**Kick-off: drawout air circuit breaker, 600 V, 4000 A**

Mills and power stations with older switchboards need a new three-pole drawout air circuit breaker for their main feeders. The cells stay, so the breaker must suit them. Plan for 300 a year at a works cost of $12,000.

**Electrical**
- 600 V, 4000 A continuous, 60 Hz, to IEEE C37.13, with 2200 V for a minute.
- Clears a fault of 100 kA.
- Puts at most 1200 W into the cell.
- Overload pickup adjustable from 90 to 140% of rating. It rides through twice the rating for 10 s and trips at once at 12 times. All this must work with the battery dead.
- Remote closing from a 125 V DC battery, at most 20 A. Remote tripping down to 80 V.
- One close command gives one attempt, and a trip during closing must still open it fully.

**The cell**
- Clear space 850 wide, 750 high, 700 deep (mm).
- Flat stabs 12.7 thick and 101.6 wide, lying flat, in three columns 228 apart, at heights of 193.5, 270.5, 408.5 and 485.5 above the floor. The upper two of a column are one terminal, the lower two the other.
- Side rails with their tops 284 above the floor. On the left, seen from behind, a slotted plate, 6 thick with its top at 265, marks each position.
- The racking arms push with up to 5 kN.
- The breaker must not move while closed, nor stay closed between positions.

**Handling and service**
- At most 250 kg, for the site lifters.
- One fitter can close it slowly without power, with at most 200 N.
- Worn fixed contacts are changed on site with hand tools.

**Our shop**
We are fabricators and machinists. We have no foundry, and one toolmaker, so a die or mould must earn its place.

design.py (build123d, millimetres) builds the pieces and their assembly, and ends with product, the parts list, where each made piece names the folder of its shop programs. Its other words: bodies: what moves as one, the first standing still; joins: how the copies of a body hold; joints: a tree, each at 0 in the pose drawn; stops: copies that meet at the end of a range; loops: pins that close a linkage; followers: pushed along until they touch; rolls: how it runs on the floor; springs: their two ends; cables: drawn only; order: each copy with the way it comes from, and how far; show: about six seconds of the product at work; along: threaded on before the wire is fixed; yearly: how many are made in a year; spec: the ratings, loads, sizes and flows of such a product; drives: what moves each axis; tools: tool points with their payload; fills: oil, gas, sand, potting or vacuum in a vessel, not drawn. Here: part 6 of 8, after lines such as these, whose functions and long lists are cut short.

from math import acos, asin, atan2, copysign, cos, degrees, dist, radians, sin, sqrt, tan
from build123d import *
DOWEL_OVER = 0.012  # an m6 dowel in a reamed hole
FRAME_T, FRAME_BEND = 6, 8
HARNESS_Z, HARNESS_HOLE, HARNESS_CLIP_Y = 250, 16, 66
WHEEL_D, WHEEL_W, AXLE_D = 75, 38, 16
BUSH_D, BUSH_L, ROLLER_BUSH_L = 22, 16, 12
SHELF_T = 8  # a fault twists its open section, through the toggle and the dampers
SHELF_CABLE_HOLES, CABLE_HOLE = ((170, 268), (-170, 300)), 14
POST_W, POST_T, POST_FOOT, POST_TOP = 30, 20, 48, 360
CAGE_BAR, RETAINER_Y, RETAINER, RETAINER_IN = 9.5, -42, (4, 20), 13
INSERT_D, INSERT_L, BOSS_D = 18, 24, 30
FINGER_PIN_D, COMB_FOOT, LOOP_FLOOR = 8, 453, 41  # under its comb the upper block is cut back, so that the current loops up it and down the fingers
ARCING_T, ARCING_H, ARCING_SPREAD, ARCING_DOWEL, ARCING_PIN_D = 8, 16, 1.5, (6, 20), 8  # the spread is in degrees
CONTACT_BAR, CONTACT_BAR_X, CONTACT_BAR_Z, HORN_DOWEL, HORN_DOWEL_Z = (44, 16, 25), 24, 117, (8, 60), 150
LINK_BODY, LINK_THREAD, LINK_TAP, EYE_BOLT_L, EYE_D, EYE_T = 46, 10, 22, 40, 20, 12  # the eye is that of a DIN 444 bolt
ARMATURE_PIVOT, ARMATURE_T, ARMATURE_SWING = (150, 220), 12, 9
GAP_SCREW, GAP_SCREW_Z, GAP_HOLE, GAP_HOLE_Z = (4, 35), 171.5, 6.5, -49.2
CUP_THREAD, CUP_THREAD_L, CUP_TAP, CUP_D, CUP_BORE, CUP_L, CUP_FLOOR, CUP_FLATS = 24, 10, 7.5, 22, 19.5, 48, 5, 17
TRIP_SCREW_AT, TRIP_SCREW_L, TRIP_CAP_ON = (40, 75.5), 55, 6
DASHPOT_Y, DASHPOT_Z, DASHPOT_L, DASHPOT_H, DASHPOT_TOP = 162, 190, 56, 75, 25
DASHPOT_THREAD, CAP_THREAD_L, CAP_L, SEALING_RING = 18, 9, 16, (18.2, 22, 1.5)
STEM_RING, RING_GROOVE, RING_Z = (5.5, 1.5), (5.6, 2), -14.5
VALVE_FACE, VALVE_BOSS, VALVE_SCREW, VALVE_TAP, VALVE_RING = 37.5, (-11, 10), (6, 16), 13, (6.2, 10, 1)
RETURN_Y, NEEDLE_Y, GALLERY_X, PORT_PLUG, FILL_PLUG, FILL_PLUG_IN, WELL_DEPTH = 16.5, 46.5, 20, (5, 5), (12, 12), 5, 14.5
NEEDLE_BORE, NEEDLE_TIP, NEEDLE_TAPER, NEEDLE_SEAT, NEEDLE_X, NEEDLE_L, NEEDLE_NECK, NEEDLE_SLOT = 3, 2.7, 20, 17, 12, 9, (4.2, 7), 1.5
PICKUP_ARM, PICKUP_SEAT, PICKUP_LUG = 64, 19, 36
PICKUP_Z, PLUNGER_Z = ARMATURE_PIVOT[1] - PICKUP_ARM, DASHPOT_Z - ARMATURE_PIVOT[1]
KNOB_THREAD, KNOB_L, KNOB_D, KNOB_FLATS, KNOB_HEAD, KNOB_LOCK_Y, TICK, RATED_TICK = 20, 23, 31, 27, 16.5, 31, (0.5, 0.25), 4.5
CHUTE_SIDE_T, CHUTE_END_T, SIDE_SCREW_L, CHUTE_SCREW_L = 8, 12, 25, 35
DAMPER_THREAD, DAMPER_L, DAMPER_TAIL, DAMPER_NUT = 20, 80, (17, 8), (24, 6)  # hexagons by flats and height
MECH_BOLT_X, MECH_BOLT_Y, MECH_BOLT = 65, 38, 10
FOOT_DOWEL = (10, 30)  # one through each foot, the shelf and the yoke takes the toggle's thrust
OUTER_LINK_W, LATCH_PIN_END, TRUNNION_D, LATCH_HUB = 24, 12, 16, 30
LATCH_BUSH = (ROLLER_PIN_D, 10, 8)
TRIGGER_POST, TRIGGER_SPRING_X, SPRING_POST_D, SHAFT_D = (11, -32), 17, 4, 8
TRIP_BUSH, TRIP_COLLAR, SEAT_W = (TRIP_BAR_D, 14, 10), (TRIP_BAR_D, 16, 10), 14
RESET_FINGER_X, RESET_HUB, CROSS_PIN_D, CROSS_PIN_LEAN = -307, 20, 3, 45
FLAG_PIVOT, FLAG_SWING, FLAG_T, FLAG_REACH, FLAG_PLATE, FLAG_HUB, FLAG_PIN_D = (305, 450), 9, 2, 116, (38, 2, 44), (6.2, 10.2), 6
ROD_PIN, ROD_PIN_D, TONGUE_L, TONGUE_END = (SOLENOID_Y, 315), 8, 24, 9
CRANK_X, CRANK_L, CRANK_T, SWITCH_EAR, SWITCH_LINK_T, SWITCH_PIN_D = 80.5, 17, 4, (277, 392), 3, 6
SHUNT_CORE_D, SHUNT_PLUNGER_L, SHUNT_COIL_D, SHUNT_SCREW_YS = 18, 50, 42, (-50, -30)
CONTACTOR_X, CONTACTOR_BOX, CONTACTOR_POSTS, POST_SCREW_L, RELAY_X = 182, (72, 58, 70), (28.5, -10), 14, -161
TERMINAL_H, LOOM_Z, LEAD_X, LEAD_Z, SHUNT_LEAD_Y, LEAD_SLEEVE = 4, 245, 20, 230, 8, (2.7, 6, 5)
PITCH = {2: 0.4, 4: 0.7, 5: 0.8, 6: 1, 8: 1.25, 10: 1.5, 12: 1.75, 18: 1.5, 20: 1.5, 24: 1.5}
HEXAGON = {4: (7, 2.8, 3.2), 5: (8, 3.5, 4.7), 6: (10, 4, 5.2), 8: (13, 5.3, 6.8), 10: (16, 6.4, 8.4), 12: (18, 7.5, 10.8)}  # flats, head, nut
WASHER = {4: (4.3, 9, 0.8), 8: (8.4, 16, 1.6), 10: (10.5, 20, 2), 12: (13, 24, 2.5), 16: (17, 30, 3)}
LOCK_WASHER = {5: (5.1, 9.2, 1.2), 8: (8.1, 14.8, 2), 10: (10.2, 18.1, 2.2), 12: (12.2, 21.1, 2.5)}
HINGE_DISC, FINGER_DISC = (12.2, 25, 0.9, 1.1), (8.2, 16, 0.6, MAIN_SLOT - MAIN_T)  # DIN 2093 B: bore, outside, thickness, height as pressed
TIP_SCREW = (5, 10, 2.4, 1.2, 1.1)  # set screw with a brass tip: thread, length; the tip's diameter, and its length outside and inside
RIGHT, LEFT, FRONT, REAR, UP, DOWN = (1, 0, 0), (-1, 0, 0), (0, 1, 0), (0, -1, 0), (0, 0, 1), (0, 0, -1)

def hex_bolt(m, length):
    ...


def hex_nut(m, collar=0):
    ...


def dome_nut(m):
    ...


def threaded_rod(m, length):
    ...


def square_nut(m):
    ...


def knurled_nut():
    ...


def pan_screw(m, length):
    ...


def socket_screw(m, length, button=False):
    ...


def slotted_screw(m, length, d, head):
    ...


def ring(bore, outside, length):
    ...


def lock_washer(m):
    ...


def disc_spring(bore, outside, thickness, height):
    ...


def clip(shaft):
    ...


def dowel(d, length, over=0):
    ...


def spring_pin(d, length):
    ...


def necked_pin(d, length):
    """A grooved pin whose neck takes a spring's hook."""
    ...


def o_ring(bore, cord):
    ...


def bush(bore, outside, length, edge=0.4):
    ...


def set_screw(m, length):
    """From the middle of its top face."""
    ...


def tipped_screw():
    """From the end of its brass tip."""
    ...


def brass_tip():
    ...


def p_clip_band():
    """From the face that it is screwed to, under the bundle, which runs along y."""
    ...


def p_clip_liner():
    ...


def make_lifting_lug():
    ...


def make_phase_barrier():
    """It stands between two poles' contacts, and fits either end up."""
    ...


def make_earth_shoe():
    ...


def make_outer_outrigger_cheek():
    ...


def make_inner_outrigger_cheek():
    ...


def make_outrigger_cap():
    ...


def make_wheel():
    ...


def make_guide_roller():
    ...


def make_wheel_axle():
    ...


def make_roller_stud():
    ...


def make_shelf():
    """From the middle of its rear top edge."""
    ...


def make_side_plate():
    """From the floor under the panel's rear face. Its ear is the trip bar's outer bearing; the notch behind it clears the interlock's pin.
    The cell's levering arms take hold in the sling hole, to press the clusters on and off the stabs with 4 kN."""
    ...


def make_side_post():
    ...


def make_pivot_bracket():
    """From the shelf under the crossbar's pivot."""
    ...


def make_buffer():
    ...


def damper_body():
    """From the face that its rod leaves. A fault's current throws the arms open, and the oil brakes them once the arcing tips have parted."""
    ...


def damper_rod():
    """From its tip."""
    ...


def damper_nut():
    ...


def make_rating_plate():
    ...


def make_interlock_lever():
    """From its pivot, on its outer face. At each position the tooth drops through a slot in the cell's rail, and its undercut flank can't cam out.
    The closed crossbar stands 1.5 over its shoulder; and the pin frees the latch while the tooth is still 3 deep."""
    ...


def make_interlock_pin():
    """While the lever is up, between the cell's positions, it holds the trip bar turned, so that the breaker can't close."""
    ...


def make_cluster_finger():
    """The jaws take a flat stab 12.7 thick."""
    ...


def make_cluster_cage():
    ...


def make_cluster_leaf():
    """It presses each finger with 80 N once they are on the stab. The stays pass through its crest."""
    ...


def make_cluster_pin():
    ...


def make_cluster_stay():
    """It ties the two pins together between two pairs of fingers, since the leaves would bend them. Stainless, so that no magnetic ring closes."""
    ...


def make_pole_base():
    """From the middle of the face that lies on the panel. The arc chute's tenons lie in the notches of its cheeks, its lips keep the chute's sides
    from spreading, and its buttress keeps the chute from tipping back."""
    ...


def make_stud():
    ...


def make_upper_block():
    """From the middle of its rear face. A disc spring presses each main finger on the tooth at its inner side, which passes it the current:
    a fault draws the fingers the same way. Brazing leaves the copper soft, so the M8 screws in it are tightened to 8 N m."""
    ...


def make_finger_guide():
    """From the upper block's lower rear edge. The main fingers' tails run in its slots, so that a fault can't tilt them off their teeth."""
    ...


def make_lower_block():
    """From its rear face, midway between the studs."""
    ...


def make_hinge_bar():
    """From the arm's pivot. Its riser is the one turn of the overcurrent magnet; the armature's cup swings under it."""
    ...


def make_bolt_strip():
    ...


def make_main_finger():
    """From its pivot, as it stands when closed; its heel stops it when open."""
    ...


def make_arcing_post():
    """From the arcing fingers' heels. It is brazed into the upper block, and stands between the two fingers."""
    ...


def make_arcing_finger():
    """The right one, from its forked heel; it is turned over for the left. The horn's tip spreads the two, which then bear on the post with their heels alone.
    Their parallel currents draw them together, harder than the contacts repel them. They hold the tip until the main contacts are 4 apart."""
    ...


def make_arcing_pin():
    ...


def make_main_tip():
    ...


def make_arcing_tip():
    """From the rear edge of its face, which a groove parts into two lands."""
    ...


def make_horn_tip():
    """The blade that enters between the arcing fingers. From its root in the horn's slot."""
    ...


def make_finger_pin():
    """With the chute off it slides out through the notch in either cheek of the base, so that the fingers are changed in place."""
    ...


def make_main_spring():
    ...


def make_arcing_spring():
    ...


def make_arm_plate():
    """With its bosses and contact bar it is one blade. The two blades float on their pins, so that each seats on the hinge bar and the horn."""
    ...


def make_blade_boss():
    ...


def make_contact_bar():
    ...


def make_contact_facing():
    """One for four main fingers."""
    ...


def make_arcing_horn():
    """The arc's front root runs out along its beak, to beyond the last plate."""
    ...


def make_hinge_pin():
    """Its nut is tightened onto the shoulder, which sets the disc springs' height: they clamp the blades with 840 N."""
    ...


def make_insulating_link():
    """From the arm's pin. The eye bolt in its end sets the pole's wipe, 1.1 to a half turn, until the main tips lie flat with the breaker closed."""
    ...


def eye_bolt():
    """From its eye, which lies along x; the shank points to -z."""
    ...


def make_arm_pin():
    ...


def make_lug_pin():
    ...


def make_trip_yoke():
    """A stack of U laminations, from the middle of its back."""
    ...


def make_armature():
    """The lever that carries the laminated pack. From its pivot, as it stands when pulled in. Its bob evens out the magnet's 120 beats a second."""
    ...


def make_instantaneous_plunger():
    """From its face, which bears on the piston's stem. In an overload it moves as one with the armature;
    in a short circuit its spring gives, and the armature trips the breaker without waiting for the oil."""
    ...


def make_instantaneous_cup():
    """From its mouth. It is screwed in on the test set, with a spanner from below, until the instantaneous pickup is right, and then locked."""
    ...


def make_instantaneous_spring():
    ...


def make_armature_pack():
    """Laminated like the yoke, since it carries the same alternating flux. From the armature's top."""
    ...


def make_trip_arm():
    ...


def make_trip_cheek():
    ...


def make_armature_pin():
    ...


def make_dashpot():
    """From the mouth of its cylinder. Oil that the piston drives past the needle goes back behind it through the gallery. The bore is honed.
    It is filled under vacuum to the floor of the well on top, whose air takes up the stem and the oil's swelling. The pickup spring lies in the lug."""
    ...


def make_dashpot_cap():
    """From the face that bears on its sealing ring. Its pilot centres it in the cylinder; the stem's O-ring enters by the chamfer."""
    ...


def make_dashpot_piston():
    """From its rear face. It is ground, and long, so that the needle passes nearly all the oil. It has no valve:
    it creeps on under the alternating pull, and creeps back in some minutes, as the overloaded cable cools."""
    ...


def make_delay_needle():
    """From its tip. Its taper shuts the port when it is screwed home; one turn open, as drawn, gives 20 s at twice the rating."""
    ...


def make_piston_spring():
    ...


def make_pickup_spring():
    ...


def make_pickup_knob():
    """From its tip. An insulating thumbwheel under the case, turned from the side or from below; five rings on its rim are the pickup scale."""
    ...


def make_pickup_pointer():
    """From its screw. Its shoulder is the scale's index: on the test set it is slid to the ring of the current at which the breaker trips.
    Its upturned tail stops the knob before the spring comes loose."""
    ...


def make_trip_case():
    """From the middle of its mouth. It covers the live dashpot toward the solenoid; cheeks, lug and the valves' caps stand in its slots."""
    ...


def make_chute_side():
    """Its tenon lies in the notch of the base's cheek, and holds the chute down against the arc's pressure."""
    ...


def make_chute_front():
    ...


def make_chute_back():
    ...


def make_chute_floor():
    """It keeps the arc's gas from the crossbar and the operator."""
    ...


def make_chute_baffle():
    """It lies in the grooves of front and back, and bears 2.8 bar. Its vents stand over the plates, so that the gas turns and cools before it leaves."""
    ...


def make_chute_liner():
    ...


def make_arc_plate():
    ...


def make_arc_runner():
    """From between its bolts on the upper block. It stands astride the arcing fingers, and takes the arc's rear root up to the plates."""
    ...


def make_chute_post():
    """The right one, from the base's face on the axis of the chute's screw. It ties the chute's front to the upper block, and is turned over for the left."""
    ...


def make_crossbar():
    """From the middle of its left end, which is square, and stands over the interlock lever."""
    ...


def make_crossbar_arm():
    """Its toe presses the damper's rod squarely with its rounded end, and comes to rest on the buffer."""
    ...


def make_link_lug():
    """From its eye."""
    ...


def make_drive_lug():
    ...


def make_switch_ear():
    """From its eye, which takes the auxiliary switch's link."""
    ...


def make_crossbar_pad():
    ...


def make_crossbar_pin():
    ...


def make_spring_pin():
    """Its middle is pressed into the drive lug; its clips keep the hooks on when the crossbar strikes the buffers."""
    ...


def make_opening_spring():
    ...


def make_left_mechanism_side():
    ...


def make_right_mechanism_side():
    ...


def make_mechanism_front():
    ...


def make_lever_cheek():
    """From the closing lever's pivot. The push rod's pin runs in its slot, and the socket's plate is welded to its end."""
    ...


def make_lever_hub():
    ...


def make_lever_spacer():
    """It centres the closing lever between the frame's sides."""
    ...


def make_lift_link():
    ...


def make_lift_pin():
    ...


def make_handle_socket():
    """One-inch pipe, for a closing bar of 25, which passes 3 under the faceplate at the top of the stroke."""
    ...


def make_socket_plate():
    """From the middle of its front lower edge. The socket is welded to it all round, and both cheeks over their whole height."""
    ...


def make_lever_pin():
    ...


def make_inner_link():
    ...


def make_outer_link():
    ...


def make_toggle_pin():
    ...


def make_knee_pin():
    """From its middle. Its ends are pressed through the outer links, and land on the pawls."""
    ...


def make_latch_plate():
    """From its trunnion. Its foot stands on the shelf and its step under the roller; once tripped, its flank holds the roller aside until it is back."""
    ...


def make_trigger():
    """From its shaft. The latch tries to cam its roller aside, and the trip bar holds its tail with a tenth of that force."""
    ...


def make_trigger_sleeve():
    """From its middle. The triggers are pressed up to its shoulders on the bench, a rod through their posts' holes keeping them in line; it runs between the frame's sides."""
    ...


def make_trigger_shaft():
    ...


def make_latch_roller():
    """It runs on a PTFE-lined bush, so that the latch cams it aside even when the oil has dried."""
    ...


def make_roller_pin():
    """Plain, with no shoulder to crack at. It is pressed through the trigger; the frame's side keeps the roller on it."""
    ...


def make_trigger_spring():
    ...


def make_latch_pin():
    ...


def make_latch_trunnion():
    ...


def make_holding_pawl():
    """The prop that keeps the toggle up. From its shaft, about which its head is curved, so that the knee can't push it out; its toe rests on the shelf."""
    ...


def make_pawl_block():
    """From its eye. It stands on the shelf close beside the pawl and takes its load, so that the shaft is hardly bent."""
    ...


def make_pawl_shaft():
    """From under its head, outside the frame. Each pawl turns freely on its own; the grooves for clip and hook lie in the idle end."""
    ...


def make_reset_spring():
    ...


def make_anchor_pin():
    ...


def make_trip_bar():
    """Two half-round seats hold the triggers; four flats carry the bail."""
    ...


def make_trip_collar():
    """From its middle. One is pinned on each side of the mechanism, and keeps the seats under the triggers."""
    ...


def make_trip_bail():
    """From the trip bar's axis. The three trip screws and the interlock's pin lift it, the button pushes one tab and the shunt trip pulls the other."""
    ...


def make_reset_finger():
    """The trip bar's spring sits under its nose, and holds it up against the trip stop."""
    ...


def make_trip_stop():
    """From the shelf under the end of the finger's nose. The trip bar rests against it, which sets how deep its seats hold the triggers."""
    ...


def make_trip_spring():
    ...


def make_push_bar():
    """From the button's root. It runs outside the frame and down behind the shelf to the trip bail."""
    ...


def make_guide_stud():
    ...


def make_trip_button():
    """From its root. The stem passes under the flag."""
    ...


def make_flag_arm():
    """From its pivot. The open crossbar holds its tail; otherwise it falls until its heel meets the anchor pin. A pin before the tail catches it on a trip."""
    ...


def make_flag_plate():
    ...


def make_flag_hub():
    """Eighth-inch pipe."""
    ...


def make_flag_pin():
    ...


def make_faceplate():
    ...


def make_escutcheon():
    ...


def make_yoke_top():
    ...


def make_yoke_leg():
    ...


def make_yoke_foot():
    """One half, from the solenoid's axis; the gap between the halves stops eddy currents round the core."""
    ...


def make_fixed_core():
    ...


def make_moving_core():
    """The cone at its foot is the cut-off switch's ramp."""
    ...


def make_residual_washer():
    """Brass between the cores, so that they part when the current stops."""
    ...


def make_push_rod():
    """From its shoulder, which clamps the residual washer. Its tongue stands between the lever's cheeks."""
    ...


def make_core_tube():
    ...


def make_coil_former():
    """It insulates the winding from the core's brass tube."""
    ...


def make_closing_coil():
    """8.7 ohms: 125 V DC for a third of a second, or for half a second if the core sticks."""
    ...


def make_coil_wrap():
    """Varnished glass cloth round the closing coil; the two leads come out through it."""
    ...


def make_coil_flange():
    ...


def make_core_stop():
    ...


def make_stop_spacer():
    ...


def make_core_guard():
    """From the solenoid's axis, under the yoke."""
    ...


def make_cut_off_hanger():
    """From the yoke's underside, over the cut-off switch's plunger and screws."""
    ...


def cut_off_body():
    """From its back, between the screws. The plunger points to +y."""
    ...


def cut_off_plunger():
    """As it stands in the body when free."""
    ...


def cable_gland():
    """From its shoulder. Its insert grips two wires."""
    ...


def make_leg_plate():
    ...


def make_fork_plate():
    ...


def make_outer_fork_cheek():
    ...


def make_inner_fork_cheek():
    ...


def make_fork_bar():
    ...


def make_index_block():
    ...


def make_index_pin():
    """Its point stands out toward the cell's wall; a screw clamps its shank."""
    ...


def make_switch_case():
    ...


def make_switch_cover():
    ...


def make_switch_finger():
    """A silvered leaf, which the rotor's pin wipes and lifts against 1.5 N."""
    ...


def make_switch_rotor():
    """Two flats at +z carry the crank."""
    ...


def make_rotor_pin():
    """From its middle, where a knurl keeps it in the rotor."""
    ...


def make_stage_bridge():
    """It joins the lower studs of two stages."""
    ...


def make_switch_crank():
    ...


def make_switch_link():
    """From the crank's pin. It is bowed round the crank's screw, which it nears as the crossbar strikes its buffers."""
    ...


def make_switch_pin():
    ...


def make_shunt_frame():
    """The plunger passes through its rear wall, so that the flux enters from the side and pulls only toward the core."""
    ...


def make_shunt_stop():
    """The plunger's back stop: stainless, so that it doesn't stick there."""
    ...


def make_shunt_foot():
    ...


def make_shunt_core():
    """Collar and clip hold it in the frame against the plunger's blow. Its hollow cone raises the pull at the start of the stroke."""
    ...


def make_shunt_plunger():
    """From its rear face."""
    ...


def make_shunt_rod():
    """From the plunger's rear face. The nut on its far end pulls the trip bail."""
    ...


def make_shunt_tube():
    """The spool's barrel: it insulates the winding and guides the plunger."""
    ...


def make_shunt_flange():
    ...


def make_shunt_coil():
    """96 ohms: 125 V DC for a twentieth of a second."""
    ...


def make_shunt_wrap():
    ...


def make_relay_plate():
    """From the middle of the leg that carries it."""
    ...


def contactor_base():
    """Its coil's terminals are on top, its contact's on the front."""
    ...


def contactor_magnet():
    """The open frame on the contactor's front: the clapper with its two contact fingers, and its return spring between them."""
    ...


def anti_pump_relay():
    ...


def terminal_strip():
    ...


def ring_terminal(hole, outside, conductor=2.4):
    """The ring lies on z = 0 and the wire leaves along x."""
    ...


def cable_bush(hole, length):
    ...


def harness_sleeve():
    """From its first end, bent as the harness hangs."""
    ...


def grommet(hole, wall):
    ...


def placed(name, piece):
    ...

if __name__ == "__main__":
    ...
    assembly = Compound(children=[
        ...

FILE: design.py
        *placed("Lifting lug", make_lifting_lug()),  # Lifting lug
        *placed("Lug bolt", hex_bolt(12, 30)),  # Lug bolt
        *placed("Corner washer", lock_washer(12)),  # Corner washer
        *placed("Corner nut", hex_nut(12)),  # Corner nut
        *placed("Phase barrier", make_phase_barrier()),  # Phase barrier
        *placed("Barrier bolt", hex_bolt(12, 30)),  # Barrier bolt
        *placed("Square nut", square_nut(12)),  # Square nut
        *placed("Earth shoe", make_earth_shoe()),  # Earth shoe
        *placed("Earth bolt", hex_bolt(10, 30)),  # Earth bolt
        *placed("Earth washer", ring(*WASHER[10])),  # Earth washer
        *placed("Earth nut", hex_nut(10)),  # Earth nut
        *placed("Outer outrigger cheek", make_outer_outrigger_cheek()),  # Outer outrigger cheek
        *placed("Inner outrigger cheek", make_inner_outrigger_cheek()),  # Inner outrigger cheek
        *placed("Outrigger cap", make_outrigger_cap()),  # Outrigger cap
        *placed("Wheel", make_wheel()),  # Wheel
        *placed("Wheel bush", bush(AXLE_D, BUSH_D, BUSH_L)),  # Wheel bush
        *placed("Wheel axle", make_wheel_axle()),  # Wheel axle
        *placed("Axle nut", hex_nut(12, collar=3.6)),  # Axle nut
        *placed("Shelf", make_shelf()),  # Shelf
        *placed("Side plate", make_side_plate()),  # Side plate
        *placed("Side post", make_side_post()),  # Side post
        *placed("Edge washer", lock_washer(12)),  # Edge washer
        *placed("Edge bolt", hex_bolt(12, 25)),  # Edge bolt
        *placed("Pivot bracket", make_pivot_bracket()),  # Pivot bracket
        *placed("Buffer", make_buffer()),  # Buffer
        *placed("Damper", damper_body()),  # Damper
        *placed("Damper rod", damper_rod()),  # Damper rod
        *placed("Damper nut", damper_nut()),  # Damper nut
        *placed("Rating plate", make_rating_plate()),  # Rating plate
        *placed("Roller stud", make_roller_stud()),  # Roller stud
        *placed("Guide roller", make_guide_roller()),  # Guide roller
        *placed("Roller bush", bush(AXLE_D, BUSH_D, ROLLER_BUSH_L)),  # Roller bush
        *placed("Roller washer", ring(*WASHER[16])),  # Roller washer
        *placed("Interlock lever", make_interlock_lever()),  # Interlock lever
        *placed("Interlock pin", make_interlock_pin()),  # Interlock pin
        *placed("Interlock stop", spring_pin(6, 12)),  # Interlock stop
        *placed("Cluster cage", make_cluster_cage()),  # Cluster cage
        *placed("Cluster finger", make_cluster_finger()),  # Cluster finger
        *placed("Cluster leaf", make_cluster_leaf()),  # Cluster leaf
        *placed("Cluster pin", make_cluster_pin()),  # Cluster pin
        *placed("Cluster stay", make_cluster_stay()),  # Cluster stay
        *placed("Cluster clip", clip(4)),  # Cluster clip
        *placed("Cluster retainer", set_screw(*RETAINER)),  # Cluster retainer
        *placed("Pole base", make_pole_base()),  # Pole base
        *placed("Base insert", ring(12, INSERT_D, INSERT_L)),  # Base insert
        *placed("Pole washer", lock_washer(12)),  # Pole washer
        *placed("Pole bolt", hex_bolt(12, 30)),  # Pole bolt
        *placed("Stud", make_stud()),  # Stud
        *placed("Upper block", make_upper_block()),  # Upper block
        *placed("Lower block", make_lower_block()),  # Lower block
        *placed("Hinge bar", make_hinge_bar()),  # Hinge bar
        *placed("Bolt strip", make_bolt_strip()),  # Bolt strip
        *placed("Terminal washer", lock_washer(10)),  # Terminal washer
        *placed("Terminal bolt", hex_bolt(10, 35)),  # Terminal bolt
        *placed("Main finger", make_main_finger()),  # Main finger
        *placed("Main tip", make_main_tip()),  # Main tip
        *placed("Main spring", make_main_spring()),  # Main spring
        *placed("Finger disc", disc_spring(*FINGER_DISC)),  # Finger disc
        *placed("Finger guide", make_finger_guide()),  # Finger guide
        *placed("Guide screw", pan_screw(4, 16)),  # Guide screw
        *placed("Arcing post", make_arcing_post()),  # Arcing post
        *placed("Arcing dowel", dowel(*ARCING_DOWEL, DOWEL_OVER)),  # Arcing dowel
        *placed("Arcing finger", make_arcing_finger()),  # Arcing finger
        *placed("Arcing tip", make_arcing_tip()),  # Arcing tip
        *placed("Arcing spring", make_arcing_spring()),  # Arcing spring
        *placed("Arcing pin", make_arcing_pin()),  # Arcing pin
        *placed("Arcing washer", ring(*WASHER[ARCING_PIN_D])),  # Arcing washer
        *placed("Arcing clip", clip(ARCING_PIN_D)),  # Arcing clip
        *placed("Finger pin", make_finger_pin()),  # Finger pin
        *placed("Finger clip", clip(FINGER_PIN_D)),  # Finger clip
        *placed("Arm plate", make_arm_plate()),  # Arm plate
        *placed("Blade boss", make_blade_boss()),  # Blade boss
        *placed("Contact bar", make_contact_bar()),  # Contact bar
        *placed("Contact facing", make_contact_facing()),  # Contact facing
        *placed("Arcing horn", make_arcing_horn()),  # Arcing horn
        *placed("Horn tip", make_horn_tip()),  # Horn tip
        *placed("Horn dowel", dowel(*HORN_DOWEL)),  # Horn dowel
        *placed("Hinge pin", make_hinge_pin()),  # Hinge pin
        *placed("Hinge disc", disc_spring(*HINGE_DISC)),  # Hinge disc
        *placed("Hinge washer", ring(*WASHER[8])),  # Hinge washer
        *placed("Hinge nut", hex_nut(8, collar=2.4)),  # Hinge nut
        *placed("Insulating link", make_insulating_link()),  # Insulating link
        *placed("Link eye", eye_bolt()),  # Link eye
        *placed("Link nut", hex_nut(LINK_THREAD)),  # Link nut
        *placed("Arm pin", make_arm_pin()),  # Arm pin
        *placed("Arm clip", clip(10)),  # Arm clip
        *placed("Lug pin", make_lug_pin()),  # Lug pin
        *placed("Lug clip", clip(10)),  # Lug clip
        *placed("Trip yoke", make_trip_yoke()),  # Trip yoke
        *placed("Yoke screw", socket_screw(6, 40)),  # Yoke screw
        *placed("Trip cheek", make_trip_cheek()),  # Trip cheek
        *placed("Cheek bolt", hex_bolt(6, 40)),  # Cheek bolt
        *placed("Cheek nut", hex_nut(6)),  # Cheek nut
        *placed("Armature", make_armature()),  # Armature
        *placed("Armature pack", make_armature_pack()),  # Armature pack
        *placed("Pack screw", socket_screw(4, 35)),  # Pack screw
        *placed("Armature pin", make_armature_pin()),  # Armature pin
        *placed("Armature clip", clip(6)),  # Armature clip
        *placed("Instantaneous plunger", make_instantaneous_plunger()),  # Instantaneous plunger
        *placed("Instantaneous spring", make_instantaneous_spring()),  # Instantaneous spring
        *placed("Instantaneous cup", make_instantaneous_cup()),  # Instantaneous cup
        *placed("Gap screw", pan_screw(*GAP_SCREW)),  # Gap screw
        *placed("Trip arm", make_trip_arm()),  # Trip arm
        *placed("Trip arm screw", socket_screw(6, 25, button=True)),  # Trip arm screw
        *placed("Trip screw", threaded_rod(6, TRIP_SCREW_L)),  # Trip screw
        *placed("Trip screw cap", dome_nut(6)),  # Trip screw cap
        *placed("Trip screw nut", hex_nut(6)),  # Trip screw nut
        *placed("Dashpot", make_dashpot()),  # Dashpot
        *placed("Dashpot cap", make_dashpot_cap()),  # Dashpot cap
        *placed("Cap seal", ring(*SEALING_RING)),  # Cap seal
        *placed("Dashpot piston", make_dashpot_piston()),  # Dashpot piston
        *placed("Stem ring", o_ring(*STEM_RING)),  # Stem ring
        *placed("Delay needle", make_delay_needle()),  # Delay needle
        *placed("Valve seal", ring(*VALVE_RING)),  # Valve seal
        *placed("Valve cap", dome_nut(6)),  # Valve cap
        *placed("Port plug", set_screw(*PORT_PLUG)),  # Port plug
        *placed("Fill plug", set_screw(*FILL_PLUG)),  # Fill plug
        *placed("Piston spring", make_piston_spring()),  # Piston spring
        *placed("Pickup spring", make_pickup_spring()),  # Pickup spring
        *placed("Pickup knob", make_pickup_knob()),  # Pickup knob
        *placed("Knob lock", tipped_screw()),  # Knob lock
        *placed("Knob lock tip", brass_tip()),  # Knob lock tip
        *placed("Pickup pointer", make_pickup_pointer()),  # Pickup pointer
        *placed("Pointer screw", pan_screw(5, 8)),  # Pointer screw
        *placed("Trip case", make_trip_case()),  # Trip case
        *placed("Case screw", pan_screw(4, 10)),  # Case screw
        *placed("Chute side", make_chute_side()),  # Chute side
        *placed("Chute front", make_chute_front()),  # Chute front
        *placed("Chute back", make_chute_back()),  # Chute back
        *placed("Chute floor", make_chute_floor()),  # Chute floor
        *placed("Chute baffle", make_chute_baffle()),  # Chute baffle
        *placed("Chute liner", make_chute_liner()),  # Chute liner
        *placed("Arc plate", make_arc_plate()),  # Arc plate
        *placed("Arc runner", make_arc_runner()),  # Arc runner
        *placed("Runner screw", hex_bolt(8, 20)),  # Runner screw
        *placed("Side screw", pan_screw(4, SIDE_SCREW_L)),  # Side screw
        *placed("Chute post", make_chute_post()),  # Chute post
        *placed("Post washer", ring(*WASHER[8])),  # Post washer
        *placed("Post bolt", hex_bolt(8, 35)),  # Post bolt
        *placed("Chute screw", slotted_screw(6, CHUTE_SCREW_L, 13, 4)),  # Chute screw
        *placed("Crossbar", make_crossbar()),  # Crossbar
        *placed("Crossbar arm", make_crossbar_arm()),  # Crossbar arm
        *placed("Link lug", make_link_lug()),  # Link lug
        *placed("Drive lug", make_drive_lug()),  # Drive lug
        *placed("Switch ear", make_switch_ear()),  # Switch ear
        *placed("Crossbar pad", make_crossbar_pad()),  # Crossbar pad
        *placed("Crossbar pin", make_crossbar_pin()),  # Crossbar pin
        *placed("Crossbar clip", clip(12)),  # Crossbar clip
        *placed("Crossbar washer", ring(*WASHER[12])),  # Crossbar washer
        *placed("Spring pin", make_spring_pin()),  # Spring pin
        *placed("Hook clip", clip(SHAFT_D)),  # Hook clip
        *placed("Opening spring", make_opening_spring()),  # Opening spring
        *placed("Left mechanism side", make_left_mechanism_side()),  # Left mechanism side
        *placed("Right mechanism side", make_right_mechanism_side()),  # Right mechanism side
        *placed("Mechanism front", make_mechanism_front()),  # Mechanism front
        *placed("Foot dowel", dowel(*FOOT_DOWEL, DOWEL_OVER)),  # Foot dowel
        *placed("Foot washer", lock_washer(MECH_BOLT)),  # Foot washer
        *placed("Foot bolt", hex_bolt(MECH_BOLT, 30)),  # Foot bolt
        *placed("Lever cheek", make_lever_cheek()),  # Lever cheek
        *placed("Lever hub", make_lever_hub()),  # Lever hub
        *placed("Lever spacer", make_lever_spacer()),  # Lever spacer
        *placed("Socket plate", make_socket_plate()),  # Socket plate
        *placed("Handle socket", make_handle_socket()),  # Handle socket
        *placed("Lever pin", make_lever_pin()),  # Lever pin
        *placed("Lever clip", clip(10)),  # Lever clip
        *placed("Inner link", make_inner_link()),  # Inner link
        *placed("Outer link", make_outer_link()),  # Outer link
        *placed("Toggle pin", make_toggle_pin()),  # Toggle pin
        *placed("Toggle clip", clip(10)),  # Toggle clip
        *placed("Knee pin", make_knee_pin()),  # Knee pin
        *placed("Lift link", make_lift_link()),  # Lift link
        *placed("Lift pin", make_lift_pin()),  # Lift pin
        *placed("Lift clip", clip(10)),  # Lift clip
        *placed("Rod pin", dowel(ROD_PIN_D, 22)),  # Rod pin
        *placed("Latch plate", make_latch_plate()),  # Latch plate
        *placed("Latch pin", make_latch_pin()),  # Latch pin
        *placed("Latch trunnion", make_latch_trunnion()),  # Latch trunnion
        *placed("Trunnion clip", clip(TRUNNION_D)),  # Trunnion clip
        *placed("Holding pawl", make_holding_pawl()),  # Holding pawl
        *placed("Pawl block", make_pawl_block()),  # Pawl block
        *placed("Pawl shaft", make_pawl_shaft()),  # Pawl shaft
        *placed("Pawl clip", clip(8)),  # Pawl clip
        *placed("Pawl post", necked_pin(SPRING_POST_D, 12)),  # Pawl post
        *placed("Reset spring", make_reset_spring()),  # Reset spring
        *placed("Trigger", make_trigger()),  # Trigger
        *placed("Trigger sleeve", make_trigger_sleeve()),  # Trigger sleeve
        *placed("Trigger shaft", make_trigger_shaft()),  # Trigger shaft
        *placed("Trigger clip", clip(SHAFT_D)),  # Trigger clip
        *placed("Roller pin", make_roller_pin()),  # Roller pin
        *placed("Latch roller", make_latch_roller()),  # Latch roller
        *placed("Latch bush", bush(*LATCH_BUSH, 0.2)),  # Latch bush
        *placed("Trigger post", necked_pin(SPRING_POST_D, 20)),  # Trigger post
        *placed("Trigger spring", make_trigger_spring()),  # Trigger spring
        *placed("Anchor pin", make_anchor_pin()),  # Anchor pin
        *placed("Anchor clip", clip(8)),  # Anchor clip
        *placed("Trip bar", make_trip_bar()),  # Trip bar
        *placed("Trip bush", bush(*TRIP_BUSH, 0.2)),  # Trip bush
        *placed("Trip collar", make_trip_collar()),  # Trip collar
        *placed("Collar pin", spring_pin(CROSS_PIN_D, TRIP_COLLAR[1])),  # Collar pin
        *placed("Trip bail", make_trip_bail()),  # Trip bail
        *placed("Bail screw", pan_screw(4, 12)),  # Bail screw
        *placed("Reset finger", make_reset_finger()),  # Reset finger
        *placed("Cross pin", spring_pin(CROSS_PIN_D, RESET_HUB)),  # Cross pin
        *placed("Trip spring", make_trip_spring()),  # Trip spring
        *placed("Spring peg", spring_pin(5, 16)),  # Spring peg
        *placed("Trip stop", make_trip_stop()),  # Trip stop
        *placed("Trip stop screw", pan_screw(4, 8)),  # Trip stop screw
        *placed("Push bar", make_push_bar()),  # Push bar
        *placed("Guide stud", make_guide_stud()),  # Guide stud
        *placed("Guide clip", clip(6)),  # Guide clip
        *placed("Trip button", make_trip_button()),  # Trip button
        *placed("Button screw", pan_screw(4, 12)),  # Button screw
        *placed("Flag arm", make_flag_arm()),  # Flag arm
        *placed("Flag plate", make_flag_plate()),  # Flag plate
        *placed("Flag hub", make_flag_hub()),  # Flag hub
        *placed("Flag pin", make_flag_pin()),  # Flag pin
        *placed("Flag clip", clip(FLAG_PIN_D)),  # Flag clip
        *placed("Faceplate", make_faceplate()),  # Faceplate
        *placed("Escutcheon", make_escutcheon()),  # Escutcheon
        *placed("Face screw", pan_screw(5, 30)),  # Face screw
        *placed("Yoke top", make_yoke_top()),  # Yoke top
        *placed("Yoke leg", make_yoke_leg()),  # Yoke leg
        *placed("Yoke foot", make_yoke_foot()),  # Yoke foot
        *placed("Fixed core", make_fixed_core()),  # Fixed core
        *placed("Core screw", socket_screw(8, 25)),  # Core screw
        *placed("Core tube", make_core_tube()),  # Core tube
        *placed("Coil flange", make_coil_flange()),  # Coil flange
        *placed("Closing coil", make_closing_coil()),  # Closing coil
        *placed("Coil former", make_coil_former()),  # Coil former
        *placed("Coil wrap", make_coil_wrap()),  # Coil wrap
        *placed("Moving core", make_moving_core()),  # Moving core
        *placed("Residual washer", make_residual_washer()),  # Residual washer
        *placed("Push rod", make_push_rod()),  # Push rod
        *placed("Core stop", make_core_stop()),  # Core stop
        *placed("Stop spacer", make_stop_spacer()),  # Stop spacer
        *placed("Stop bolt", hex_bolt(8, 80)),  # Stop bolt
        *placed("Core guard", make_core_guard()),  # Core guard
        *placed("Guard screw", pan_screw(5, 12)),  # Guard screw
        *placed("Cut-off hanger", make_cut_off_hanger()),  # Cut-off hanger
        *placed("Hanger screw", pan_screw(5, 12)),  # Hanger screw
        *placed("Cut-off switch", cut_off_body()),  # Cut-off switch
        *placed("Cut-off plunger", cut_off_plunger()),  # Cut-off plunger
        *placed("Cut-off screw", socket_screw(4, 35)),  # Cut-off screw
        *placed("Cut-off gland", cable_gland()),  # Cut-off gland
        *placed("Leg plate", make_leg_plate()),  # Leg plate
        *placed("Leg screw", socket_screw(8, 12, button=True)),  # Leg screw
        *placed("Small leg screw", pan_screw(5, 12)),  # Small leg screw
        *placed("Fork plate", make_fork_plate()),  # Fork plate
        *placed("Outer fork cheek", make_outer_fork_cheek()),  # Outer fork cheek
        *placed("Inner fork cheek", make_inner_fork_cheek()),  # Inner fork cheek
        *placed("Fork bar", make_fork_bar()),  # Fork bar
        *placed("Fork bolt", hex_bolt(10, 55)),  # Fork bolt
        *placed("Index block", make_index_block()),  # Index block
        *placed("Index pin", make_index_pin()),  # Index pin
        *placed("Index screw", hex_bolt(5, 35)),  # Index screw
        *placed("Switch case", make_switch_case()),  # Switch case
        *placed("Switch screw", pan_screw(5, 16)),  # Switch screw
        *placed("Switch finger", make_switch_finger()),  # Switch finger
        *placed("Switch stud", pan_screw(4, 16)),  # Switch stud
        *placed("Stage bridge", make_stage_bridge()),  # Stage bridge
        *placed("Stud nut", hex_nut(4)),  # Stud nut
        *placed("Switch lug", ring_terminal(4.3, 8)),  # Switch lug
        *placed("Switch lug nut", hex_nut(4)),  # Switch lug nut
        *placed("Switch rotor", make_switch_rotor()),  # Switch rotor
        *placed("Rotor pin", make_rotor_pin()),  # Rotor pin
        *placed("Switch cover", make_switch_cover()),  # Switch cover
        *placed("Cover screw", pan_screw(5, 40)),  # Cover screw
        *placed("Switch crank", make_switch_crank()),  # Switch crank
        *placed("Crank washer", ring(*WASHER[4])),  # Crank washer
        *placed("Crank screw", pan_screw(4, 10)),  # Crank screw
        *placed("Switch link", make_switch_link()),  # Switch link
        *placed("Switch pin", make_switch_pin()),  # Switch pin
        *placed("Switch clip", clip(SWITCH_PIN_D)),  # Switch clip
        *placed("Shunt foot", make_shunt_foot()),  # Shunt foot
        *placed("Shunt frame", make_shunt_frame()),  # Shunt frame
        *placed("Shunt stop", make_shunt_stop()),  # Shunt stop
        *placed("Shunt screw", socket_screw(5, 12, button=True)),  # Shunt screw
        *placed("Shunt core", make_shunt_core()),  # Shunt core
        *placed("Shunt clip", clip(SHUNT_CORE_D)),  # Shunt clip
        *placed("Shunt tube", make_shunt_tube()),  # Shunt tube
        *placed("Shunt flange", make_shunt_flange()),  # Shunt flange
        *placed("Shunt coil", make_shunt_coil()),  # Shunt coil
        *placed("Shunt wrap", make_shunt_wrap()),  # Shunt wrap
        *placed("Shunt plunger", make_shunt_plunger()),  # Shunt plunger
        *placed("Shunt rod", make_shunt_rod()),  # Shunt rod
        *placed("Shunt nut", knurled_nut()),  # Shunt nut
        *placed("Shunt lock nut", hex_nut(5)),  # Shunt lock nut
        *placed("Relay plate", make_relay_plate()),  # Relay plate
        *placed("Relay plate screw", socket_screw(6, 12, button=True)),  # Relay plate screw
        *placed("Relay screw", pan_screw(5, 12)),  # Relay screw
        *placed("Contactor base", contactor_base()),  # Contactor base
        *placed("Contactor magnet", contactor_magnet()),  # Contactor magnet
        *placed("Contactor terminal", slotted_screw(5, POST_SCREW_L, 9, 4)),  # Contactor terminal
        *placed("Anti-pump relay", anti_pump_relay()),  # Anti-pump relay
        *placed("Terminal strip", terminal_strip()),  # Terminal strip
        *placed("Strip screw", pan_screw(4, 12)),  # Strip screw
        *placed("Earth lug", ring_terminal(5.3, 9.5)),  # Earth lug
        *placed("Earth lock washer", lock_washer(5)),  # Earth lock washer
        *placed("Earth screw", pan_screw(5, 8)),  # Earth screw
        *placed("Harness lug", ring_terminal(6.4, 11)),  # Harness lug
        *placed("Harness sleeve", harness_sleeve()),  # Harness sleeve
        *placed("Harness bush", cable_bush(HARNESS_HOLE, FRAME_T + POST_T + 1)),  # Harness bush
        *placed("Clip band", p_clip_band()),  # Clip band
        *placed("Clip liner", p_clip_liner()),  # Clip liner
        *placed("Clip screw", pan_screw(5, 8)),  # Clip screw
        *placed("Shelf grommet", grommet(CABLE_HOLE, SHELF_T)),  # Shelf grommet
        *placed("Lead sleeve", ring(*LEAD_SLEEVE)),  # Lead sleeve
    ])


# ---------------------------------------------------------------- product

STEEL, STAINLESS, C45, FREE_CUTTING = "mild steel S235", "stainless steel 304", "steel C45", "free-cutting steel 11SMnPb30"
S355, PIN_STEEL, CASE_STEEL = "structural steel S355", "alloy steel 42CrMo4", "case-hardening steel 16MnCr5"
CHROMIUM_COPPER = "copper CuCr1Zr"  # brazed, it still yields at over 150 MPa, plain copper at 60; a fault between phases puts 70 on the hinge bar's neck
COPPER, BRASS, ALUMINIUM, G10, GPO = "copper ETP", "brass C360", "aluminium 6061-T6", "G10 laminate", "GPO-3 laminate"
ZINC, SILVER, TARNISHED, CAGE = "zinc steel", "silver", "#75684f silver", "#c2b493 brass"
DULL, LIGHT_GREY, SLATE, OLIVE, GREEN = "#96958a paint", "#aaa89d paint", "#43464b paint", "#55564f paint", "#22b583 paint"
CHARCOAL, VARNISHED, RED_BOARD, BEIGE = "#37383b paint", "#2f2b28 paint", "#8a4a3c plastic", "#a39c84 plastic"
BAKELITE, DULL_ZINC, DULL_TIN = "#35373a plastic", "#9a9a94 zinc steel", "#8f8c84 tin"
CONTACTOR = "open-frame closing contactor, double break, 125 V DC 30 A, coil 125 V DC 15 W"
LIMIT_SWITCH = "limit switch 31 wide, roller plunger, 1 NC 1 NO, 240 V 3 A"
DAMPER = "hydraulic shock absorber M20 x 1.5, stroke 15, for 80 kg, 90 J a stroke and 150 in an emergency, return spring 10 N"
KNOB_LOCK = "set screw with brass tip M5 x 10, socket 2.5"
P_CLIP = "P-clip 10 mm, band 12 wide, rubber-lined steel, M5"


def made(folder, material, finish, **more):
    return {"folder": folder, "material": material, "finish": finish, **more}


def bought(name, material=None, finish=None, grams=None, threads=None):
    entry = {"bought": name, "material": material, "finish": finish, "grams": grams, "threads": threads}
    return {key: value for key, value in entry.items() if value}


def thread(male, m, start, way, length):
    return {"male": male, "d": m, "pitch": PITCH[m], "from": start, "to": tuple(Vector(start) + Vector(way) * length)}


def spring_washer(m):
    bore, outside, thickness = LOCK_WASHER[m]
    return bought(f"spring lock washer M{m}, DIN 127 B, {bore} x {outside} x {thickness}", ZINC, ZINC, {5: 0.36, 8: 1.6, 10: 2.5, 12: 4}[m])


def slotted_pin(d, length):
    return bought(f"slotted spring pin ISO 8752 {d} x {length}", "spring steel", "blackened steel", round(0.004 * d**2 * length, 1))


def dry_bush(bore, outside, length):
    return bought(f"wrapped composite bush {bore} x {outside} x {length}", "mild steel strip with sintered bronze and PTFE lining", "tin-plated steel", round(0.0059 * (outside**2 - bore**2) * length, 1))


def bronze_bush(length):
    return bought(f"sintered bronze bush {AXLE_D} x {BUSH_D} x {length}", "sintered bronze SINT-A50, oil-soaked", "bronze, brass-coloured", round(1.18 * length, 1))


# Fixing screws and nuts that have no lock washer, lock nut or insert go in with removable thread locker, since the breaker jars as it works.
PIECES = {
    # Rear panel
    "Sill": made("sill", STEEL, ZINC),
    "Left edge upright": made("left_edge_upright", STEEL, ZINC),
    "Right edge upright": made("right_edge_upright", STEEL, ZINC),
    "Left centre upright": made("left_centre_upright", STEEL, ZINC),
    "Right centre upright": made("right_centre_upright", STEEL, ZINC),
    "Upright": made("upright", STEEL, ZINC),
    "Tie": made("tie", STAINLESS, ZINC),
    "Tie rib": made("tie_rib", STAINLESS, ZINC),
    "Head angle": made("head_angle", STEEL, ZINC),
    "Top plate": made("top_plate", STEEL, ZINC),
    "Top bolt": bought("ISO4017 M12x25"),

    "Lifting lug": made("lifting_lug", STEEL, ZINC),
    "Lug bolt": bought("ISO4017 M12x30"),
    "Corner washer": spring_washer(12),
    "Corner nut": bought("ISO4032 M12"),
    "Phase barrier": made("phase_barrier", "pultruded GRP", BEIGE),
    "Barrier bolt": bought("ISO4017 M12x30", finish="blackened steel"),
    "Square nut": bought("square nut DIN 557 M12", "steel", ZINC, 18, [thread(False, 12, (0, 0, 0), UP, HEXAGON[12][2])]),
    "Earth shoe": made("earth_shoe", COPPER, SILVER),
    "Earth bolt": bought("ISO4017 M10x30"),
    "Earth washer": bought("ISO7089 M10"),
    "Earth nut": bought("ISO4032 M10"),
    "Outer outrigger cheek": made("outer_outrigger_cheek", STEEL, DULL),
    "Inner outrigger cheek": made("inner_outrigger_cheek", STEEL, DULL),
    "Outrigger cap": made("outrigger_cap", STEEL, DULL),
    "Wheel": made("wheel", C45, DULL_ZINC),
    "Wheel bush": bronze_bush(BUSH_L),
    "Wheel axle": made("wheel_axle", C45, ZINC),
    "Axle nut": bought("ISO7040 M12"),
    # Shelf frame
    "Shelf": made("shelf", S355, DULL),
    "Side plate": made("side_plate", STEEL, DULL),
    "Side post": made("side_post", STEEL, DULL),
    "Edge washer": spring_washer(12),
    "Edge bolt": bought("ISO4017 M12x25"),
    "Pivot bracket": made("pivot_bracket", STEEL, ZINC),
    "Buffer": made("buffer", "rubber NBR", "black rubber"),
    "Damper": bought(DAMPER, "steel", "blackened steel", 150, [thread(True, DAMPER_THREAD, (0, 0, 0), DOWN, DAMPER_L)]),
    "Damper rod": bought(DAMPER, "hardened steel", "steel", 11),
    "Damper nut": bought("shock absorber's lock nut M20 x 1.5, 24 across flats, 6 high", "steel", "blackened steel", 10, [thread(False, DAMPER_THREAD, (0, 0, 0), UP, DAMPER_NUT[1])]),
    "Rating plate": made("rating_plate", "aluminium 5052-H32", "aluminium"),
    "Roller stud": made("roller_stud", C45, ZINC),
    "Guide roller": made("guide_roller", C45, DULL),
    "Roller bush": bronze_bush(ROLLER_BUSH_L),
    "Roller washer": bought("ISO7089 M16"),
    "Interlock lever": made("interlock_lever", STEEL, OLIVE),
    "Interlock pin": made("interlock_pin", STEEL, OLIVE),
    "Interlock stop": slotted_pin(6, 12),
    # Finger clusters
    "Cluster cage": made("cluster_cage", "brass C260", CAGE),
    "Cluster finger": made("cluster_finger", COPPER, TARNISHED),
    "Cluster leaf": made("cluster_leaf", "spring steel", "#5c5340 steel", flexible=True),
    "Cluster pin": made("cluster_pin", "cold-heading steel C10C", "#857858 zinc steel"),
    "Cluster stay": made("cluster_stay", STAINLESS, "#8a8270 stainless steel"),
    "Cluster clip": bought("DIN6799 3.2"),
    "Cluster retainer": bought("ISO4026 M4x20"),
    # Poles
    "Pole base": made("pole_base", "BMC", BEIGE),
    "Base insert": bought("knurled mould-in insert M12 x 24", "brass", "brass", 29, [thread(False, 12, (0, 0, 0), UP, INSERT_L)]),
    "Pole washer": spring_washer(12),
    "Pole bolt": bought("ISO4017 M12x30"),
    "Stud": made("stud", COPPER, TARNISHED),
    "Upper block": made("upper_block", COPPER, TARNISHED),
    "Lower block": made("lower_block", COPPER, TARNISHED),
    "Hinge bar": made("hinge_bar", CHROMIUM_COPPER, TARNISHED),
    "Bolt strip": made("bolt_strip", G10, BEIGE),
    "Terminal washer": spring_washer(10),
    "Terminal bolt": bought("ISO4017 M10x35"),
    "Main finger": made("main_finger", COPPER, TARNISHED),
    "Main tip": made("main_tip", "silver contact AgNi", SILVER),
    "Main spring": made("main_spring", "spring steel", "steel"),
    "Finger disc": bought("Belleville washer 16 x 8.2 x 0.6, middle series of DIN 2093, pressed to 375 N", "spring steel 51CrV4", "blackened steel", 0.7),
    "Finger guide": made("finger_guide", G10, BEIGE),
    "Guide screw": bought("ISO7045 M4x16"),
    "Arcing post": made("arcing_post", CHROMIUM_COPPER, TARNISHED),
    "Arcing dowel": bought("ISO2338 6x20"),
    "Arcing finger": made("arcing_finger", CHROMIUM_COPPER, TARNISHED),
    "Arcing tip": made("arcing_tip", "tungsten-copper contact", "copper"),
    "Arcing spring": made("arcing_spring", "spring steel", "steel"),
    "Arcing pin": made("arcing_pin", "stainless steel 420", "stainless steel"),
    "Arcing washer": bought("ISO7089 M8"),
    "Arcing clip": bought("DIN6799 6"),
    "Finger pin": made("finger_pin", "stainless steel 420", "stainless steel"),
    "Finger clip": bought("DIN6799 6"),
    "Arm plate": made("arm_plate", COPPER, TARNISHED),
    "Blade boss": made("blade_boss", COPPER, TARNISHED),
    "Contact bar": made("contact_bar", COPPER, TARNISHED),
    "Contact facing": made("contact_facing", "silver contact AgNi", SILVER),
    "Arcing horn": made("arcing_horn", COPPER, TARNISHED),
    "Horn tip": made("horn_tip", "tungsten-copper contact", "copper"),
    "Horn dowel": bought("ISO2338 8x60"),
    "Hinge pin": made("hinge_pin", STAINLESS, "stainless steel"),
    "Hinge disc": bought("Belleville washer 25 x 12.2 x 0.9, middle series of DIN 2093, pressed to 840 N", "spring steel 51CrV4", "blackened steel", 2.64),
    "Hinge washer": bought("ISO7089 M8"),
    "Hinge nut": bought("ISO7040 M8"),
    "Insulating link": made("insulating_link", G10, RED_BOARD, threads=[thread(False, LINK_THREAD, (0, LINK_BODY, 0), REAR, LINK_TAP)]),
    "Link eye": bought("eye bolt DIN 444 LB M10 x 40, 8.8", "steel", ZINC, 36, [thread(True, LINK_THREAD, (0, 0, -EYE_BOLT_L), UP, 28)]),
    "Link nut": bought("ISO4032 M10"),
    "Arm pin": made("arm_pin", PIN_STEEL, "blackened steel"),
    "Arm clip": bought("DIN6799 8"),
    "Lug pin": made("lug_pin", PIN_STEEL, ZINC),
    "Lug clip": bought("DIN6799 8"),
    # Overcurrent trips
    "Trip yoke": made("trip_yoke", "electrical steel M400-50A", "steel"),
    "Yoke screw": bought("ISO4762 M6x40"),
    "Trip cheek": made("trip_cheek", STAINLESS, "stainless steel"),
    "Cheek bolt": bought("ISO4017 M6x40"),
    "Cheek nut": bought("ISO4032 M6"),
    "Armature": made("armature", STEEL, ZINC, threads=[thread(False, CUP_THREAD, (0, -ARMATURE_T / 2, PLUNGER_Z), FRONT, CUP_TAP)]),
    "Armature pack": made("armature_pack", "electrical steel M400-50A", "steel"),
    "Pack screw": bought("ISO4762 M4x35"),
    "Armature pin": made("armature_pin", STAINLESS, "stainless steel"),
    "Armature clip": bought("DIN6799 5"),
    "Instantaneous plunger": made("instantaneous_plunger", STAINLESS, "stainless steel"),
    "Instantaneous spring": made("instantaneous_spring", "spring steel", "steel"),
    "Instantaneous cup": made("instantaneous_cup", BRASS, "brass", threads=[thread(True, CUP_THREAD, (0, 0, 0), UP, CUP_THREAD_L)]),
    "Gap screw": bought("ISO7045 M4x35"),
    "Trip arm": made("trip_arm", G10, RED_BOARD),
    "Trip arm screw": bought("ISO7380 M6x25"),
    "Trip screw": bought("ROD M6x55"),
    "Trip screw cap": bought("DIN1587 M6"),
    "Trip screw nut": bought("ISO4032 M6"),
    "Dashpot": made("dashpot", BRASS, "brass", threads=[thread(False, DASHPOT_THREAD, (0, 0, 0), FRONT, CAP_THREAD_L), thread(False, KNOB_THREAD, (0, PICKUP_LUG, PICKUP_Z - DASHPOT_Z), REAR, KNOB_L), thread(False, VALVE_SCREW[0], (VALVE_FACE, NEEDLE_Y, 0), LEFT, VALVE_TAP)]),
    "Dashpot cap": made("dashpot_cap", BRASS, "brass", threads=[thread(True, DASHPOT_THREAD, (0, 0, 2.5), UP, 5.5)]),
    "Cap seal": bought("flat sealing ring DIN 7603 18 x 22 x 1.5, copper, for M18", "copper", "copper", 1.6),
    "Dashpot piston": made("dashpot_piston", STAINLESS, "stainless steel"),
    "Stem ring": bought("ORING 5.5x1.5", "rubber NBR"),
    "Delay needle": made("delay_needle", BRASS, "brass", threads=[thread(True, VALVE_SCREW[0], (0, 0, NEEDLE_L + NEEDLE_NECK[1]), UP, VALVE_SCREW[1])]),
    "Valve seal": bought("flat sealing ring DIN 7603 6 x 10 x 1, copper, for M6", "copper", "copper", 0.4),
    "Valve cap": bought("DIN1587 M6"),
    "Port plug": bought("ISO4026 M5x5"),
    "Fill plug": bought("ISO4026 M12x12"),
    "Piston spring": made("piston_spring", "spring steel", "steel"),
    "Pickup spring": made("pickup_spring", "spring steel", "steel"),
    "Pickup knob": made("pickup_knob", G10, BAKELITE, threads=[thread(True, KNOB_THREAD, (0, 0, 0), UP, KNOB_L - 3)]),
    "Knob lock": bought(KNOB_LOCK, "steel, 45H", "black steel", 0.92, [thread(True, 5, (0, 0, TIP_SCREW[3]), UP, TIP_SCREW[1] - TIP_SCREW[3])]),
    "Knob lock tip": bought(KNOB_LOCK, "brass", "brass", 0.09),
    "Pickup pointer": made("pickup_pointer", STAINLESS, "stainless steel"),
    "Pointer screw": bought("ISO7045 M5x8"),
    "Trip case": made("trip_case", "bakelite", BAKELITE),
    "Case screw": bought("ISO7045 M4x10", "PA6", "black plastic"),
    # Arc chutes
    "Chute side": made("chute_side", GPO, CHARCOAL),
    "Chute front": made("chute_front", GPO, CHARCOAL),
    "Chute back": made("chute_back", GPO, CHARCOAL),
    "Chute floor": made("chute_floor", GPO, CHARCOAL),
    "Chute baffle": made("chute_baffle", GPO, CHARCOAL),
    "Chute liner": made("chute_liner", GPO, RED_BOARD),
    "Arc plate": made("arc_plate", "steel DC01", "nickel"),
    "Arc runner": made("arc_runner", COPPER, "nickel"),
    "Runner screw": bought("ISO4017 M8x20"),
    "Side screw": bought("ISO7045 M4x25", finish="blackened steel"),
    "Chute post": made("chute_post", G10, BEIGE),
    "Post washer": bought("ISO7089 M8"),
    "Post bolt": bought("ISO4017 M8x35"),
    "Chute screw": bought("slotted pan screw, large head, DIN 921 M6 x 35", "steel", ZINC, 11, [thread(True, 6, (0, 0, 0), DOWN, CHUTE_SCREW_L)]),
    # Crossbar
    "Crossbar": made("crossbar", S355, DULL),
    "Crossbar arm": made("crossbar_arm", STEEL, DULL),
    "Link lug": made("link_lug", STEEL, DULL),
    "Drive lug": made("drive_lug", S355, DULL),
    "Switch ear": made("switch_ear", STEEL, DULL),
    "Crossbar pad": made("crossbar_pad", STEEL, DULL),
    "Crossbar pin": made("crossbar_pin", PIN_STEEL, ZINC),
    "Crossbar clip": bought("DIN6799 9"),
    "Crossbar washer": bought("ISO7089 M12"),
    "Spring pin": made("spring_pin", PIN_STEEL, "blackened steel"),
    "Hook clip": bought("DIN6799 6"),
    "Opening spring": made("opening_spring", "spring steel", "steel"),
    # Mechanism
    "Left mechanism side": made("left_mechanism_side", S355, ZINC),
    "Right mechanism side": made("right_mechanism_side", S355, ZINC),
    "Mechanism front": made("mechanism_front", STEEL, ZINC),
    "Foot dowel": bought("hardened dowel pin 10 m6 x 30, steel, ISO 8734", "hardened steel", "steel", 18.3),
    "Foot washer": spring_washer(MECH_BOLT),
    "Foot bolt": bought("ISO4017 M10x30"),
    "Lever cheek": made("lever_cheek", S355, ZINC),
    "Lever hub": made("lever_hub", STEEL, ZINC),
    "Lever spacer": made("lever_spacer", BRASS, "brass"),
    "Socket plate": made("socket_plate", S355, ZINC),
    "Handle socket": made("handle_socket", STEEL, ZINC),
    "Lever pin": made("lever_pin", PIN_STEEL, "blackened steel"),
    "Lever clip": bought("DIN6799 8"),
    "Inner link": made("inner_link", PIN_STEEL, ZINC),
    "Outer link": made("outer_link", PIN_STEEL, ZINC),
    "Toggle pin": made("toggle_pin", PIN_STEEL, "blackened steel"),
    "Toggle clip": bought("DIN6799 8"),
    "Knee pin": made("knee_pin", PIN_STEEL, "blackened steel"),
    "Lift link": made("lift_link", PIN_STEEL, ZINC),
    "Lift pin": made("lift_pin", PIN_STEEL, ZINC),
    "Lift clip": bought("DIN6799 8"),
    "Rod pin": bought("ISO2338 8x22"),
    "Latch plate": made("latch_plate", CASE_STEEL, "blackened steel"),
    "Latch pin": made("latch_pin", PIN_STEEL, "blackened steel"),
    "Latch trunnion": made("latch_trunnion", PIN_STEEL, ZINC),
    "Trunnion clip": bought("DIN6799 12"),
    "Holding pawl": made("holding_pawl", CASE_STEEL, "blackened steel"),
    "Pawl block": made("pawl_block", STEEL, ZINC),
    "Pawl shaft": made("pawl_shaft", PIN_STEEL, "blackened steel"),
    "Pawl clip": bought("DIN6799 6"),
    "Pawl post": bought("grooved pin with neck, DIN 1469 C 4 x 12", "steel", ZINC, 1.1),
    "Reset spring": made("reset_spring", "spring steel", "steel"),
    "Trigger": made("trigger", CASE_STEEL, "blackened steel"),
    "Trigger sleeve": made("trigger_sleeve", "phosphor bronze", "bronze, brass-coloured"),
    "Trigger shaft": made("trigger_shaft", PIN_STEEL, "blackened steel"),
    "Trigger clip": bought("DIN6799 6"),
    "Roller pin": made("roller_pin", PIN_STEEL, "blackened steel"),
    "Latch roller": made("latch_roller", "bearing steel 100Cr6", "blackened steel"),
    "Latch bush": dry_bush(*LATCH_BUSH),
    "Trigger post": bought("grooved pin with neck, DIN 1469 C 4 x 20", "steel", ZINC, 1.9),
    "Trigger spring": made("trigger_spring", "spring steel", "steel"),
    "Anchor pin": made("anchor_pin", PIN_STEEL, ZINC),
    "Anchor clip": bought("DIN6799 6"),
    "Trip bar": made("trip_bar", C45, ZINC),
    "Trip bush": dry_bush(*TRIP_BUSH),
    "Trip collar": made("trip_collar", FREE_CUTTING, ZINC),
    "Collar pin": slotted_pin(CROSS_PIN_D, TRIP_COLLAR[1]),
    "Trip bail": made("trip_bail", STEEL, ZINC),
    "Bail screw": bought("ISO7045 M4x12"),
    "Reset finger": made("reset_finger", STEEL, ZINC),
    "Cross pin": slotted_pin(CROSS_PIN_D, RESET_HUB),
    "Trip spring": made("trip_spring", "spring steel", "steel"),
    "Spring peg": slotted_pin(5, 16),
    "Trip stop": made("trip_stop", "steel DC01", ZINC),
    "Trip stop screw": bought("ISO7045 M4x8"),
    "Push bar": made("push_bar", STEEL, ZINC),
    "Guide stud": made("guide_stud", FREE_CUTTING, ZINC),
    "Guide clip": bought("DIN6799 5"),
    "Trip button": made("trip_button", ALUMINIUM, "#a5a392 paint"),
    "Button screw": bought("ISO7045 M4x12"),
    "Flag arm": made("flag_arm", STEEL, GREEN),
    "Flag plate": made("flag_plate", STEEL, GREEN),
    "Flag hub": made("flag_hub", STEEL, GREEN),
    "Flag pin": made("flag_pin", STAINLESS, "stainless steel"),
    "Flag clip": bought("DIN6799 5"),
    "Faceplate": made("faceplate", "steel DC01", SLATE),
    "Escutcheon": made("escutcheon", ALUMINIUM, SLATE),
